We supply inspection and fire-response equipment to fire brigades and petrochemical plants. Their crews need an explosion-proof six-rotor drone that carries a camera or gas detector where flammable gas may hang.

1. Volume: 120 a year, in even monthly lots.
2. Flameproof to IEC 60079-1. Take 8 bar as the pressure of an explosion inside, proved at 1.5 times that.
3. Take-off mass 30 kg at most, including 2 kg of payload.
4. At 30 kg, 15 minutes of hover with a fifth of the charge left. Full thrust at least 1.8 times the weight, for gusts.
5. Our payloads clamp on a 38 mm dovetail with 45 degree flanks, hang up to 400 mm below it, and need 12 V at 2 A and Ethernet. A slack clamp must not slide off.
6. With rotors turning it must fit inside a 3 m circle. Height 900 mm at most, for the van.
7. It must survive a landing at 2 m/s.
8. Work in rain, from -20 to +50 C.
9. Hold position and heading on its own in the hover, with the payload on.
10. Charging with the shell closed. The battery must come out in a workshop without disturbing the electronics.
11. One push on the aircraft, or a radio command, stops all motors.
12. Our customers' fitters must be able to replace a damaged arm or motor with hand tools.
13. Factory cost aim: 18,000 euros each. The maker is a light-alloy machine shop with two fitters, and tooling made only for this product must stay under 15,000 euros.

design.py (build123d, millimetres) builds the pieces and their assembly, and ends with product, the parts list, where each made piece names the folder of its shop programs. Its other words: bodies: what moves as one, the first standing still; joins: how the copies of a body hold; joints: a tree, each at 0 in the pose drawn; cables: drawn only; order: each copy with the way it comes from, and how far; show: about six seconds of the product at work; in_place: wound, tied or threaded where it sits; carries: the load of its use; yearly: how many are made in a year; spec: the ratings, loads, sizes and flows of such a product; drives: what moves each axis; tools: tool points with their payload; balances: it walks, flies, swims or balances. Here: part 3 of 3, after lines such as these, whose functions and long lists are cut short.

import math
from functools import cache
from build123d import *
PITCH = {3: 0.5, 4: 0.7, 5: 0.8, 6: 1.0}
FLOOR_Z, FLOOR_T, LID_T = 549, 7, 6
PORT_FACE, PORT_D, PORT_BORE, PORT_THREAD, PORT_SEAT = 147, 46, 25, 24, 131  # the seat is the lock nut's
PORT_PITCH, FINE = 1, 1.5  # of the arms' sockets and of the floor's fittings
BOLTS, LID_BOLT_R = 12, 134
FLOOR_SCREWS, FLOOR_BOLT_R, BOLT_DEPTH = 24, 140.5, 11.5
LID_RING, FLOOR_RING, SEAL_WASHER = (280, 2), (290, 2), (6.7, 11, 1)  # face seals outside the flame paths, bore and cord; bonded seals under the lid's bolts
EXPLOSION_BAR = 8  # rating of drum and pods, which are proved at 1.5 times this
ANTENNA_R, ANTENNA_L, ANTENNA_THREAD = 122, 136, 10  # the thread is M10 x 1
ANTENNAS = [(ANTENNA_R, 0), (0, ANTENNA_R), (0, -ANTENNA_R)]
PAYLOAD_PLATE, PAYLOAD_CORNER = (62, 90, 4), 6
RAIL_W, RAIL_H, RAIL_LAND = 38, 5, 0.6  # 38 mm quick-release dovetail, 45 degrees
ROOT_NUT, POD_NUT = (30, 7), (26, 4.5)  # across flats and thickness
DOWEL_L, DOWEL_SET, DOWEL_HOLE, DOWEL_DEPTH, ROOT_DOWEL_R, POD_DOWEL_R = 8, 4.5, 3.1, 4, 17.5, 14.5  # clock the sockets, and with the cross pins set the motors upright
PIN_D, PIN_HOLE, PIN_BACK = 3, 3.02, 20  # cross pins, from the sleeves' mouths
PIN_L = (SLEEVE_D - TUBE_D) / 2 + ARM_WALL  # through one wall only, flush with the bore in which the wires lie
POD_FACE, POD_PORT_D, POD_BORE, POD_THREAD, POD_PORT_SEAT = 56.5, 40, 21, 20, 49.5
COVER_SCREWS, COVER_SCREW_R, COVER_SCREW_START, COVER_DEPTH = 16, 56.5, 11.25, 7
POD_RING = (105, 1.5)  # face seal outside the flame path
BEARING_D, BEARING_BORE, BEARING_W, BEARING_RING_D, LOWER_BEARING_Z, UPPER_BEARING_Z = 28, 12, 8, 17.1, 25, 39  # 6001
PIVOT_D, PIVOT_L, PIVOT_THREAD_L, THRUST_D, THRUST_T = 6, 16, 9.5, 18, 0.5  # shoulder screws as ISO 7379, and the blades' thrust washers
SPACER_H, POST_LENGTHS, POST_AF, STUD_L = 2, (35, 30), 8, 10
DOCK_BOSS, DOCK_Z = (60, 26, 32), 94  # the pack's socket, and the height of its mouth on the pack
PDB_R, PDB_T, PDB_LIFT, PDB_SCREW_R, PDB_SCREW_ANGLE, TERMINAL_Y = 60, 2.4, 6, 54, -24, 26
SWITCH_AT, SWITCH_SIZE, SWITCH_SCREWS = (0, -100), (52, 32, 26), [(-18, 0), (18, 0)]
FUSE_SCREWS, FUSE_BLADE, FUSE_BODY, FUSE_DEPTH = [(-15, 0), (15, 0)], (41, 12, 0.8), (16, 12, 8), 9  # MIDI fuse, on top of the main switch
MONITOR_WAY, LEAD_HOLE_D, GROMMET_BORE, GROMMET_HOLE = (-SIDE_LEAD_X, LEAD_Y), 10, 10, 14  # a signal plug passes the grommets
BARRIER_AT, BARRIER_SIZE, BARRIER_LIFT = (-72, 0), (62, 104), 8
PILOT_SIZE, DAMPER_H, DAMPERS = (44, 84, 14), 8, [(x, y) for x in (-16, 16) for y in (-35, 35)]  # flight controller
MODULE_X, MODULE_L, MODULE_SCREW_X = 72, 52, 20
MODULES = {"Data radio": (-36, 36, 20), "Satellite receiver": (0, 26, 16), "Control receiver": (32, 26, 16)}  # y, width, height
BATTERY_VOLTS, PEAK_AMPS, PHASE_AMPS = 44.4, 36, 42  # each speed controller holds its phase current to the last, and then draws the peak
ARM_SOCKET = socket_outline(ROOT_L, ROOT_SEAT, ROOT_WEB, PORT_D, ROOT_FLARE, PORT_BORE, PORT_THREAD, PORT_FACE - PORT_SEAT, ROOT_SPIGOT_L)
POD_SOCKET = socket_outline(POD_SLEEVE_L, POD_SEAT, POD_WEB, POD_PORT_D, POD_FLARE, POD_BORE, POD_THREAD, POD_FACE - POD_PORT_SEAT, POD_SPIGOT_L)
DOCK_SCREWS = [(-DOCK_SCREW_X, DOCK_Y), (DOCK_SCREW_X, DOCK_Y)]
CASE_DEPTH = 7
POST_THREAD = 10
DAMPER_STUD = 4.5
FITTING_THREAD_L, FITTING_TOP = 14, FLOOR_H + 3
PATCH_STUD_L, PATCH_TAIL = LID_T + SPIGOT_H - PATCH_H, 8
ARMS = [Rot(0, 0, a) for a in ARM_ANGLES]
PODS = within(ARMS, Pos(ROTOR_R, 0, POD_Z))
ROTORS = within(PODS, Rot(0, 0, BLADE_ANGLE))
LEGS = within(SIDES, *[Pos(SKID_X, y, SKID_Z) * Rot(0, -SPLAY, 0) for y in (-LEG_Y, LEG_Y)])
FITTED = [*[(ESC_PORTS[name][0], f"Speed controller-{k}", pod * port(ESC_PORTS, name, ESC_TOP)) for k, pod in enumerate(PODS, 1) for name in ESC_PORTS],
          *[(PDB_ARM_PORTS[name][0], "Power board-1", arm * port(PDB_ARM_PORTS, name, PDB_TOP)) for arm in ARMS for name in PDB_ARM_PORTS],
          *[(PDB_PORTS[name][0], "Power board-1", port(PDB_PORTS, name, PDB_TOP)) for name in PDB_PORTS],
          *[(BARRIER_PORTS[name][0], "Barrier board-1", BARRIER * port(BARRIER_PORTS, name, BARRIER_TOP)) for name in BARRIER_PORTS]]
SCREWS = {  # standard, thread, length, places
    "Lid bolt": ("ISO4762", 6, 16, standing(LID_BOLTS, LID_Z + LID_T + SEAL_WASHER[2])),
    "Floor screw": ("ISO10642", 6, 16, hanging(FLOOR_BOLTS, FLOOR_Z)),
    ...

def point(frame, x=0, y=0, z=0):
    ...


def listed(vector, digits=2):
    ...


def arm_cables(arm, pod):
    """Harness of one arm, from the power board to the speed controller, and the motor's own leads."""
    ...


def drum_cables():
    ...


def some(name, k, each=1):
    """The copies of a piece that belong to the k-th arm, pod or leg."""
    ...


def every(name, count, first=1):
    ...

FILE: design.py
def put(names, way=None, travel=0):
    names = [names] if isinstance(names, str) else names
    return {"put": names, "from": listed(way, 4), "travel": travel} if way else {"put": names}


def group(name, *steps):
    return {"group": name, "steps": list(steps)}


def heading(frame, x=0, y=0, z=0):
    return tuple(point(frame, x, y, z) - frame.position)


ABOVE, BELOW, SIX, FOUR = (0, 0, 1), (0, 0, -1), range(1, 7), range(1, 5)
NUMBERED = [(kind, sum(its == kind for its, _, _ in FITTED[:n + 1]), board) for n, (kind, board, _) in enumerate(FITTED)]


def connectors(board):
    return [put([f"{kind} socket-{n}", f"{kind} plug-{n}"], ABOVE, 25) for kind, n, its in NUMBERED if its == board]


def pod_steps(k):
    out, key_side = heading(ARMS[k - 1], 1), heading(ROTORS[k - 1], 1)
    inward = tuple(-v for v in out)
    bearing = lambda n: [f"Bearing inner ring-{n}", f"Bearing outer ring-{n}"]
    return [
        group(f"shaft {k}", put(f"Shaft-{k}"), put(bearing(2 * k - 1), BELOW, 15), put(bearing(2 * k), ABOVE, 65)),
        group(f"bell {k}", put(f"Bell-{k}"), put(f"Magnet ring-{k}", BELOW, 25)),
        group(f"motor {k}", put(f"Motor base-{k}"), put(f"@shaft {k}", BELOW, 85), put(f"Wave spring-{k}", BELOW, 12), put(f"Bore circlip-{k}", BELOW, 10),
              put([f"Stator-{k}", f"Winding-{k}"], ABOVE, 70), put(f"Key-{2 * k - 1}", ABOVE, 0) | {"path": [listed(Vector(key_side) * 2.5), [0, 0, 55]]},
              put(f"@bell {k}", ABOVE, 65), put(f"Shaft circlip-{k}", ABOVE, 45)),
        group(f"controller {k}", put(f"Speed controller-{k}"), *connectors(f"Speed controller-{k}")),
        group(f"pod {k}", put(f"Pod cup-{k}"), put(f"@arm {k}", inward, 25), put(f"Pod nut-{k}", out, 12), put(f"Heat spreader-{k}", ABOVE, 70), put(f"Thermal pad-{k}", ABOVE, 70),
              put(f"@controller {k}", ABOVE, 70), put(f"Earth lug-{k}", ABOVE, 65), put(some("Controller screw", k, 3), ABOVE, 70),
              put(f"@motor {k}", ABOVE, 55),  # on heat-conducting paste
              put(some("Motor screw", k, 3), ABOVE, 50), put(f"Pod seal-{k}", ABOVE, 45), put(f"Pod cover-{k}", ABOVE, 55),
              put(f"Neck wave spring-{k}", ABOVE, 28), put([f"Neck inner ring-{k}", f"Neck outer ring-{k}"], ABOVE, 28),
              put(some("Cover screw", k, COVER_SCREWS), ABOVE, 40)),  # tightened last, once the bearing has centred the cover in its play
    ]


def arm_steps(k):
    # An arm with its sockets and harness is one spare part, built on the bench. The pins go in while the glue is wet and the tube is empty.
    # Then the harness is drawn through in a braided sleeve, its cores are laid apart in the bushings and potted, and its plugs are fitted; they pass ports and nuts.
    out, inward, side = (heading(ARMS[k - 1], *way) for way in ((1, 0), (-1, 0), (0, 1)))
    ends = ((k, inward), (k + 6, out))
    return [group(f"arm {k}", put(f"Arm-{k}"), put(f"Arm socket-{k}", inward, 125), put(f"Pod socket-{k}", out, 70), put(some("Cross pin", k, 2), side, 10),
                  *[put(f"Dowel-{n}", way, 30) for n, way in ends], *[put(f"Cable bushing-{n}", way, 30) for n, way in ends], {"put": [f"Potting-{n}" for n, _ in ends], "in_place": "poured"})]


def mounting_steps(k):
    # Flame paths are greased; the nuts take a thread locker that lets go with a spanner.
    return [put(f"@pod {k}", heading(ARMS[k - 1], 1), 35), put(f"Arm nut-{k}", heading(ARMS[k - 1], -1), 12)]


def blades(k):
    return some("Clockwise blade" if k % 2 else "Anticlockwise blade", (k + 1) // 2, 2)


def propeller_steps(k):
    washers = some("Thrust washer", k, 4)
    return [group(f"propeller {k}", put(f"Hub-{k}"), put(washers[:2], ABOVE, 15), put(blades(k), ABOVE, 30), put(washers[2:], ABOVE, 15), put(f"Hub plate-{k}", ABOVE, 15),
                  put(some("Blade bolt", k, 2), ABOVE, 30), put(some("Blade nut", k, 2), BELOW, 15)),
            put(f"Rain cap-{k}", ABOVE, 25), put(f"Key-{2 * k}", heading(ROTORS[k - 1], 1), 10), put(f"@propeller {k}", ABOVE, 30), put(f"Hub washer-{k}", ABOVE, 15), put(f"Hub screw-{k}", ABOVE, 25)]


def gear_steps(side):
    legs, frame = (2 * side - 1, 2 * side), LEGS[2 * side - 1]
    up, down, out, inward, ahead, back = (heading(frame, *way) for way in ((0, 0, 1), (0, 0, -1), (1, 0, 0), (-1, 0, 0), (0, 1, 0), (0, -1, 0)))
    return [group(f"skid {side}", put(f"Skid-{side}"), put(f"Tee-{legs[0]}", back, 340), put(f"Tee-{legs[1]}", ahead, 340), put(some("Leg", side, 2), up, 45), put(some("Leg plug", side, 2), up, 45),
                  put([f"Pinch screw-{3 * n - m}" for n in legs for m in (1, 2)], down, 30), put([f"Pinch screw-{3 * n}" for n in legs], back, 25),
                  put(f"Skid sleeve-{legs[0]}", back, 200), put(f"Skid sleeve-{legs[1]}", ahead, 200)),
            put(some("Leg socket", side, 2), BELOW, 150), put(some("Leg screw", side, 8), BELOW, 80), put(f"@skid {side}", down, 70), put(some("Cross bolt", side, 2), out, 55), put(some("Dome nut", side, 2), inward, 15)]


INSIDE_STEPS = [
    group("barrier", put("Barrier board-1"), *connectors("Barrier board-1")),
    group("flight controller", put("Flight controller-1"), put(every("Damper", 4), BELOW, 15)),
    group("avionics", put("Avionics deck-1"), put(every("Barrier standoff", 4), BELOW, 15), put("@barrier", ABOVE, 20), put(every("Board screw", 4, 7), ABOVE, 20), put("@flight controller", ABOVE, 30),
          put(every("Damper screw", 4), BELOW, 15), put([f"{name}-1" for name in MODULES], ABOVE, 30), put(every("Unit screw", 6), BELOW, 15)),
    group("power board", put("Power board-1"), put(every("Main terminal", 2), ABOVE, 25), *connectors("Power board-1")),
    group("power", put("Power deck-1"), put(every("Grommet", 2), ABOVE, 10), put(every("Power standoff", 6), BELOW, 15), put("@power board", ABOVE, 20), put(every("Earth lug", 6, 7), ABOVE, 30), put(every("Board screw", 6), ABOVE, 35),
          put("Main switch-1", ABOVE, 35), put(every("Unit screw", 2, 7), BELOW, 15), put("Main fuse-1", ABOVE, 10), put(every("Fuse screw", 2), ABOVE, 15)),
    group("tray", put("Battery tray-1"), put("Battery pad-1", ABOVE, 55)),
    group("payload plate", put("Payload plate-1"), put(every("Rail stop screw", 2), BELOW, 15)),
    group("floor", put("Floor-1"), put(["Stop button-1", "Payload socket-1", "Charge socket-1", "Breather-1", "Compass-1", *every("Antenna", len(ANTENNAS))], BELOW, 30),
          put("@payload plate", BELOW, 20), put(every("Payload screw", 4), BELOW, 25), put(every("Deck spacer", 4), ABOVE, 10), put("@avionics", ABOVE, 20), put(every("Lower post", 4), ABOVE, 35), put("@power", ABOVE, 20),
          put(every("Upper post", 4), ABOVE, 40)),  # wired on the bench, with the four leads of the battery plug
    group("lid", put("Lid-1"), put("Satellite antenna-1", ABOVE, 35)),
]

JOINS = [
    *[[f"Side panel-{n}", "Drum-1", "glue"] for n in (1, 2)],
    *[[f"Arm-{k}", f"{socket}-{k}", "glue"] for k in SIX for socket in ("Arm socket", "Pod socket")],
    *[[f"{name}-{k + n}", f"{socket}-{k}", "glue"] for k in SIX for name in ("Cable bushing", "Potting", "Dowel") for n, socket in ((0, "Arm socket"), (6, "Pod socket"))],
    *[[f"Cross pin-{2 * k - n}", f"{socket}-{k}", "glue"] for k in SIX for n, socket in ((1, "Arm socket"), (0, "Pod socket"))],
    *[[f"{a}-{k}", f"{b}-{k}", how] for k in SIX for a, b, how in (("Stator", "Motor base", "glue"), ("Magnet ring", "Bell", "glue"), ("Bore circlip", "Motor base", "snap"), ("Shaft circlip", "Shaft", "snap"))],
    *[[name, f"Shaft-{k}", "press"] for k in SIX for name in some("Bearing inner ring", k, 2)],
    *[[f"Bearing outer ring-{2 * k}", f"Motor base-{k}", "glue"] for k in SIX],
    *[[f"Hub screw-{k}", f"Shaft-{k}", "glue"] for k in SIX],  # thread locker; the key takes the torque
    *[[f"Heat spreader-{k}", f"Pod cup-{k}", "glue"] for k in SIX],  # with heat-conducting epoxy
    *[[f"Thermal pad-{k}", f"Heat spreader-{k}", "glue"] for k in SIX],  # it sticks by its own tack
    *[[f"{kind} socket-{n}", board, "solder"] for kind, n, board in NUMBERED],
    *[[name, "Power board-1", "solder"] for name in every("Main terminal", 2)],
    *[[name, "Avionics deck-1", "press"] for name in every("Barrier standoff", 4)],
    *[[name, "Power deck-1", "press"] for name in every("Power standoff", 6)],
    *[[f"Tee-{n}", tube_name, "clamp"] for n in FOUR for tube_name in (f"Leg-{n}", f"Skid-{(n + 1) // 2}")],
    *[[f"Leg plug-{n}", f"Leg-{n}", "glue"] for n in FOUR],
    *[[f"Skid sleeve-{n}", f"Skid-{(n + 1) // 2}", "glue"] for n in FOUR],
    ["Battery pad-1", "Battery tray-1", "glue"],
    *[[name, "Power deck-1", "snap"] for name in every("Grommet", 2)],
    *[[strap, held, "tie"] for strap in every("Battery strap", 2) for held in ("Battery-1", "Battery tray-1")],  # cinched through a buckle and closed by hook and loop
]

# ======== Pieces
ORANGE, BLACK, DARK, CARBON = "#ff6a1a paint", "#1c1c1e paint", "#3a3a3c paint", "#232325 paint"
AL7075, AL6061, AL5052, A356 = "aluminium 7075-T6", "aluminium 6061-T6", "aluminium 5052-H32", "aluminium A356"


def made(name, material, finish, **more):
    return {name: {"folder": name.lower().replace(" ", "_"), "material": material, "finish": finish, **more}}


def bought(name, sold_as, finish, grams=None, **more):
    return {name: {"bought": sold_as, "finish": finish, **({"grams": grams} if grams else {}), **more}}


def thread(male, d, start, end, pitch=None):
    return {"male": male, "d": d, "pitch": pitch or PITCH[d], "from": list(start), "to": list(end)}


def case_threads(points):
    return [thread(False, 3, (x, y, 0), (x, y, CASE_DEPTH)) for x, y in points]


def fitting_thread(d, pitch=FINE):
    return [thread(True, d, (0, 0, 0), (0, 0, FITTING_THREAD_L), pitch)]


def spigot_thread(d, outline):
    threaded = outline[2]
    return [thread(True, d, (0, 0, threaded[2][1]), (0, 0, threaded[-1][1]), PORT_PITCH)]


STATOR = "frameless brushless motor stator 8018, 24 slots, wound for 100 rpm/V, 50 V 1800 W, with thermistor"
DOCK = "keyed battery plug, 60 V 250 A, with two poles, charging and monitor pins, on flying leads"
PACK = "lithium battery pack 12S 44.4 V 26 Ah, pouch cells in a hard case with a handle, with protection, switched charging input, balancer, cell monitor and thermistor"
PIECES = {
    **made("Drum", AL7075, DARK),
    **made("Lid", AL7075, DARK),
    **made("Floor", AL7075, DARK),
    **made("Side panel", AL5052, ORANGE),
    **made("Arm socket", AL7075, ORANGE, threads=spigot_thread(PORT_THREAD, ARM_SOCKET)),
    **made("Pod socket", AL7075, ORANGE, threads=spigot_thread(POD_THREAD, POD_SOCKET)),
    **made("Cable bushing", "phenolic laminate", "brown plastic"),
    **made("Arm", "carbon fibre", CARBON),
    **made("Pod cup", AL7075, ORANGE),
    **made("Pod cover", AL7075, BLACK),
    **made("Rain cap", AL6061, BLACK),
    **made("Heat spreader", AL6061, "aluminium"),
    **made("Thermal pad", "silicone", "#7fa8d0 rubber"),  # a soft gap filler of 3 W/m K
    **made("Speed controller", "FR4", "green plastic"),
    **made("Motor base", AL6061, "aluminium"),
    **made("Shaft", "stainless steel 420", "stainless steel"),
    **made("Bell", AL7075, "aluminium"),
    **made("Hub", AL7075, BLACK),
    **made("Hub plate", AL7075, BLACK),
    **made("Leg socket", A356, BLACK),  # in temper T6
    **made("Leg", AL7075, CARBON),
    **made("Leg plug", "phenolic laminate", "brown plastic"),
    **made("Tee", A356, BLACK),
    **made("Skid", AL7075, CARBON),
    **made("Skid sleeve", "foam", "#ff6a1a rubber"),  # a soft antistatic grade of about 35 kg/m3
    **made("Payload plate", AL6061, BLACK),
    **made("Avionics deck", AL5052, "aluminium"),
    **made("Power deck", AL5052, "aluminium"),
    **made("Battery tray", AL5052, "aluminium"),
    **made("Battery pad", "foam", "dark grey rubber"),
    **made("Power board", "FR4", "green plastic"),
    **made("Barrier board", "FR4", "blue plastic"),
    **{name: {"bought": f"{standard} M{d}x{length}", "material": "stainless steel 316", "finish": "blackened steel"} for name, (standard, d, length, _) in SCREWS.items()},
    **bought("Blade bolt", f"shoulder screw {PIVOT_D} x {PIVOT_L}, M5", "blackened steel", 6.5, material="stainless steel 316", threads=[thread(True, 5, (0, 0, -PIVOT_L), (0, 0, -PIVOT_L - PIVOT_THREAD_L))]),
    **bought("Thrust washer", f"PTFE thrust washer {PIVOT_D} x {THRUST_D} x {THRUST_T}, carbon-filled", "black plastic", 0.2),
    **bought("Blade nut", "ISO7040 M5", "blackened steel", material="stainless steel 316"),
    **bought("Dome nut", "DIN1587 M5", "brass"),
    **bought("Hub washer", "wide washer 4.3 x 20 x 1.5, stainless", "stainless steel", 4, material="stainless steel 304"),
    **bought("Cross pin", f"ISO2338 {PIN_D}x{PIN_L:g}", "stainless steel"),
    **bought("Dowel", f"ISO2338 {PIN_D}x{DOWEL_L}", "stainless steel"),
    **{name: {"bought": f"hexagon lock nut M{d} x {PORT_PITCH}, {across} across flats, {height} thick, anodised", "finish": "aluminium", "material": AL6061,
              "threads": [thread(False, d, (0, 0, 0), (0, 0, height), PORT_PITCH)]} for name, d, (across, height) in (("Arm nut", PORT_THREAD, ROOT_NUT), ("Pod nut", POD_THREAD, POD_NUT))},
    **bought("Potting", "two-part epoxy sealing compound for flameproof cable entries", "black plastic", 3.5, material="resin"),
    **{name: {"bought": f"ORING {bore}x{cord}", "finish": "black rubber", "material": "rubber FKM"} for name, (bore, cord) in (("Lid seal", LID_RING), ("Floor seal", FLOOR_RING), ("Pod seal", POD_RING))},
    **bought("Sealing washer", "bonded sealing washer M6, 6.7 x 11 x 1", "blackened steel", 0.4, material="stainless steel 316"),
    # Each bearing is one unit, sealed on both sides.
    **bought("Bearing outer ring", "BEARING 6001", "steel"),
    **bought("Bearing inner ring", "BEARING 6001", "steel"),
    **bought("Neck outer ring", "BEARING 6800", "stainless steel"),
    **bought("Neck inner ring", "BEARING 6800", "stainless steel"),
    **bought("Neck wave spring", "bearing preload wave spring 15.5 x 18.5, free height 2.5", "stainless steel", 0.4, material="stainless spring steel 301"),
    **bought("Wave spring", "bearing preload wave spring 23 x 27.5, free height 3", "steel", 1, material="spring steel"),
    **bought("Bore circlip", "circlip DIN 472 28 x 1.2", "blackened steel", 2, material="spring steel", flexible=True),
    **bought("Shaft circlip", "circlip DIN 471 12 x 1", "blackened steel", 0.5, material="spring steel", flexible=True),
    **bought("Key", "parallel key DIN 6885 A 3 x 3 x 8", "steel", 0.5, material="steel C45"),
    **bought("Stator", STATOR, "dark grey steel", 255),
    **bought("Winding", STATOR, "copper", 125),
    **bought("Magnet ring", "frameless motor rotor ring 88 x 24 with 28 magnets N45SH", "steel", 130),
    **bought("Clockwise blade", "antistatic carbon propeller blade 30 x 18 with bushed root, clockwise", "#4a4a4c plastic", 58),
    **bought("Anticlockwise blade", "antistatic carbon propeller blade 30 x 18 with bushed root, anticlockwise", "#4a4a4c plastic", 58),
    **bought("Antenna", "whip antenna with flameproof M10 x 1 feed-through", "black plastic", 24, threads=fitting_thread(ANTENNA_THREAD, 1)),
    **bought("Compass", "three-axis compass in the tip of a plastic stalk, serial, 5 V 0.1 W, with flameproof M10 x 1 feed-through", "black plastic", 24, threads=fitting_thread(ANTENNA_THREAD, 1)),
    **bought("Satellite antenna", "flush GNSS patch antenna with gasket and flameproof M10 x 1 feed-through", DARK, 32, threads=[thread(True, ANTENNA_THREAD, (0, 0, 0), (0, 0, -PATCH_STUD_L), 1)]),
    **bought("Stop button", "flameproof latching push button switch M16, 24 V 1 A", "black plastic", 22, threads=fitting_thread(16)),
    **bought("Payload socket", "flameproof potted 12-pole panel socket M16 with screw cap, for power and Ethernet, 30 V 3 A", "blackened steel", 34, threads=fitting_thread(16)),
    **bought("Charge socket", "flameproof potted 4-pole panel socket M16 with screw cap, 60 V 20 A", "blackened steel", 34, threads=fitting_thread(16)),
    **bought("Breather", "sintered stainless flame-arresting breather M12", "blackened steel", 18, threads=fitting_thread(12)),
    **{name: {"bought": f"hex spacer M5 x {length}, male and female", "finish": "aluminium", "material": AL6061,
              "threads": [thread(True, 5, (0, 0, 0), (0, 0, -STUD_L)), thread(False, 5, (0, 0, length), (0, 0, length - POST_THREAD))]}
       for name, length in zip(("Lower post", "Upper post"), POST_LENGTHS)},
    **bought("Deck spacer", f"round spacer 5.3 x 10 x {SPACER_H}", "aluminium", material=AL6061),
    **bought("Barrier standoff", f"STANDOFF M3x{BARRIER_LIFT}", "zinc steel"),
    **bought("Power standoff", f"STANDOFF M3x{PDB_LIFT}", "zinc steel"),
    **bought("Damper", "anti-vibration mount 8 x 8, M3 male and female", "black rubber", 1.5,
             threads=[thread(True, 3, (0, 0, DAMPER_H), (0, 0, DAMPER_H + DAMPER_STUD)), thread(False, 3, (0, 0, 0), (0, 0, 4))]),
    **bought("Flight controller", "flight controller with inertial sensors and barometer, 5 V 3 W", "dark grey plastic", 60, threads=case_threads(DAMPERS)),
    **{name: {"bought": sold_as, "finish": "aluminium", "grams": grams, "threads": case_threads([(-MODULE_SCREW_X, 0), (MODULE_SCREW_X, 0)])}
       for name, sold_as, grams in (("Data radio", "video and telemetry radio 2.4 GHz with Ethernet port, 12 V 4 W", 55), ("Satellite receiver", "GNSS receiver, 5 V 0.5 W", 22),
                                    ("Control receiver", "radio control receiver with cut-off output, 5 V 0.5 W", 18))},
    **bought("Main fuse", "bolt-down MIDI fuse 58 V 200 A", "black plastic", 6),
    **bought("Main switch", "solid-state main switch with fuse seat, precharge and current sensor, 60 V 250 A", "#b02020 paint", 100,
             threads=case_threads(SWITCH_SCREWS) + [thread(False, 5, (x, y, SWITCH_SIZE[2]), (x, y, SWITCH_SIZE[2] - FUSE_DEPTH)) for x, y in FUSE_SCREWS]),
    **bought("Main terminal", "board screw terminal 250 A for 16 mm2 wire", "brass", 20),
    **bought("Earth lug", "crimp ring terminal M3", "tin", 0.5),
    **{f"{kind} {half}": {"bought": sold_as, "finish": finish, "grams": grams} for half in ("socket", "plug")
       for kind, sold_as, finish, grams in (("Power", "XT60 connector, board socket and plug, 60 A", "yellow plastic", 3.5), ("Phase", "MR60 connector, board socket and plug, 60 A", "yellow plastic", 5),
                                            ("Signal", "JST GH 4-pole connector, board socket and plug", "white plastic", 0.2), ("Supply", "JST GH 6-pole connector, board socket and plug", "white plastic", 0.3),
                                            ("Link", "JST GH 10-pole connector, board socket and plug", "white plastic", 0.4), ("Feed", "JST PH 2-pole connector, board socket and plug, 100 V 2 A", "white plastic", 0.3))},
    **bought("Battery", PACK, "#2a4a8a plastic", 5550, threads=[thread(False, 3, (x, y, DOCK_Z), (x, y, DOCK_Z - CASE_DEPTH)) for x, y in DOCK_SCREWS]),
    **bought("Battery handle", PACK, "black fabric", 8, material="fabric"),
    **bought("Battery plug", DOCK, "yellow plastic", 25),
    **bought("Battery contact", DOCK, "brass", 15, material="brass C360"),
    **bought("Grommet", f"grommet {GROMMET_BORE} x {GROMMET_HOLE} for 1.5 sheet", "black rubber", 0.5, material="rubber EPDM"),
    **bought("Battery strap", "hook-and-loop cinch strap 25 mm", "black fabric", 14, material="fabric", flexible=True),
}

ROTOR_PIECES = {"Shaft": 1, "Key": 2, "Bell": 1, "Magnet ring": 1, "Shaft circlip": 1, "Bearing inner ring": 2, "Neck inner ring": 1, "Rain cap": 1,
                "Hub": 1, "Hub plate": 1, "Hub washer": 1, "Hub screw": 1, "Thrust washer": 4, "Blade bolt": 2, "Blade nut": 2}


def throttle(*turns):
    return {f"rotor {k}": 360 * turns[(k + 1) % 2] for k in SIX}


product = {
    "name": "Explosion-proof six-rotor inspection drone",
    "yearly": 120,
    "pieces": PIECES,
    "bodies": {"frame": ["Drum-1"], **{f"propeller {k}": [copy for name, each in ROTOR_PIECES.items() for copy in some(name, k, each)] + blades(k) for k in SIX}},
    "joins": JOINS,
    # The odd rotors turn clockwise, seen from above, and the even ones anticlockwise.
    "joints": [{"name": f"rotor {k}", "type": "hinge", "on": "frame", "moves": f"propeller {k}", "at": listed(point(pod, z=UPPER_BEARING_Z), 4), "axis": [0, 0, -1 if k % 2 else 1]} for k, pod in enumerate(PODS, 1)],
    # Direct drive: 0.095 N m/A, 23 A rated and 42 A peak, 3700 rpm. Each controller measures its current and holds it to that peak, at which the propeller makes about 3400 rpm.
    "drives": [{"joint": f"rotor {k}", "by": [f"Stator-{k}", f"Magnet ring-{k}"], "rated": 2.2, "peak": 4, "speed": 3700 * 6, "brake": False} for k in SIX],
    "tools": [{"on": "Payload plate-1", "at": [0, 0, FLOOR_Z - PAYLOAD_PLATE[2] - RAIL_H], "payload_kg": 2}],
    "balances": True,
    # Rails
    #   44.4 V, 79 A in hover and 216 A peak: battery, its plug, 200 A fuse on the main switch, main switch, power board; 16 mm2 leads. Minus is bonded to the frame at the power board.
    #   44.4 V, 36 A peak to each speed controller: a 50 A fuse of its own on the power board, XT60 plugs, two 12 AWG wires through the arm
    #   44.4 V 1.2 A to the barrier board: a 2 A fuse on the power board, JST PH plugs, which fit no signal socket and no intrinsically safe one
    #   50.4 V 20 A, charging, outside the hazardous area and with the lid shut: charge socket to the pack's switched input, dead until a charger answers
    #   12 V 3 A, barrier board: data radio, by way of the flight controller; 2 A behind a fuse to the payload socket, which its cap or the payload's plug keeps flameproof
    #   5 V 1 A, barrier board: flight controller, satellite receiver, control receiver; the compass and its two data lines behind Zener barriers, 0.6 A at most into a short
    #   12 V and 3.3 V on each speed controller: its gate drivers, current amplifier and microcontroller
    # Each motor: three 12 AWG phase leads and a thermistor lead to the speed controller of its pod; no brake, no encoder.
    # Each speed controller: throttle and telemetry lead to the power board, and on to the flight controller; an earth bond to the drum.
    # Stop button: through a Zener barrier to the main switch's enable input; it cuts all six drives, as the remote cut-off does at the switch's latching trip input.
    #   Released, it only powers the controllers: the motors stay disarmed until the pilot arms them from a distance.
    # Battery monitor and thermistor: battery plug to the flight controller. Payload: Ethernet to the data radio. Antennas: one coaxial lead each.
    "cables": drum_cables() + [lead for arm, pod in zip(ARMS, PODS) for lead in arm_cables(arm, pod)],
    "order": [
        *[step for k in SIX for step in arm_steps(k) + pod_steps(k)], *INSIDE_STEPS,
        put("Drum-1"), put("Side panel-1", (1, 0, 0), 125), put("Side panel-2", (-1, 0, 0), 125),
        *[step for k in SIX for step in mounting_steps(k)],
        put("Floor seal-1", BELOW, 10), put("@floor", BELOW, 140), put(every("Floor screw", FLOOR_SCREWS), BELOW, 30), *gear_steps(1), *gear_steps(2),
        put("@tray", ABOVE, 165), put(every("Tray screw", 4), ABOVE, 170),  # once the arms' harnesses are plugged in
        put(["Battery-1", "Battery handle-1"], ABOVE, 165), {"put": every("Battery strap", 2), "in_place": "tied"},
        put(["Battery plug-1", *every("Battery contact", 2)], ABOVE, 80), put(every("Dock screw", 2), ABOVE, 70),
        put("Lid seal-1", ABOVE, 10), put("@lid", ABOVE, 35), put(every("Sealing washer", BOLTS), ABOVE, 10), put(every("Lid bolt", BOLTS), ABOVE, 25),
        *[step for k in SIX for step in propeller_steps(k)],
    ],
    "show": [{"move": throttle(0.5, 0.5), "seconds": 1}, {"move": throttle(2, 2), "seconds": 1, "steady": True}, {"move": throttle(7, 7), "seconds": 2, "steady": True},
             {"move": throttle(11, 10), "seconds": 1.3, "steady": True}, {"move": throttle(12, 11), "seconds": 1, "steady": True}],
    "carries": [{"on": ["Payload plate-1"], "newtons": 40}],
    "spec": {"grams": 28000, "volts": BATTERY_VOLTS, "watts": 3500, "run_hours": 0.25,
             "loads": [*[{"on": f"Pod cup-{k}", "newtons": 98, "way": [0, 0, 1]} for k in (1, 2)], *[{"in": shell, "bar": EXPLOSION_BAR} for shell in ("Drum-1", "Pod cup-1")]]},
}
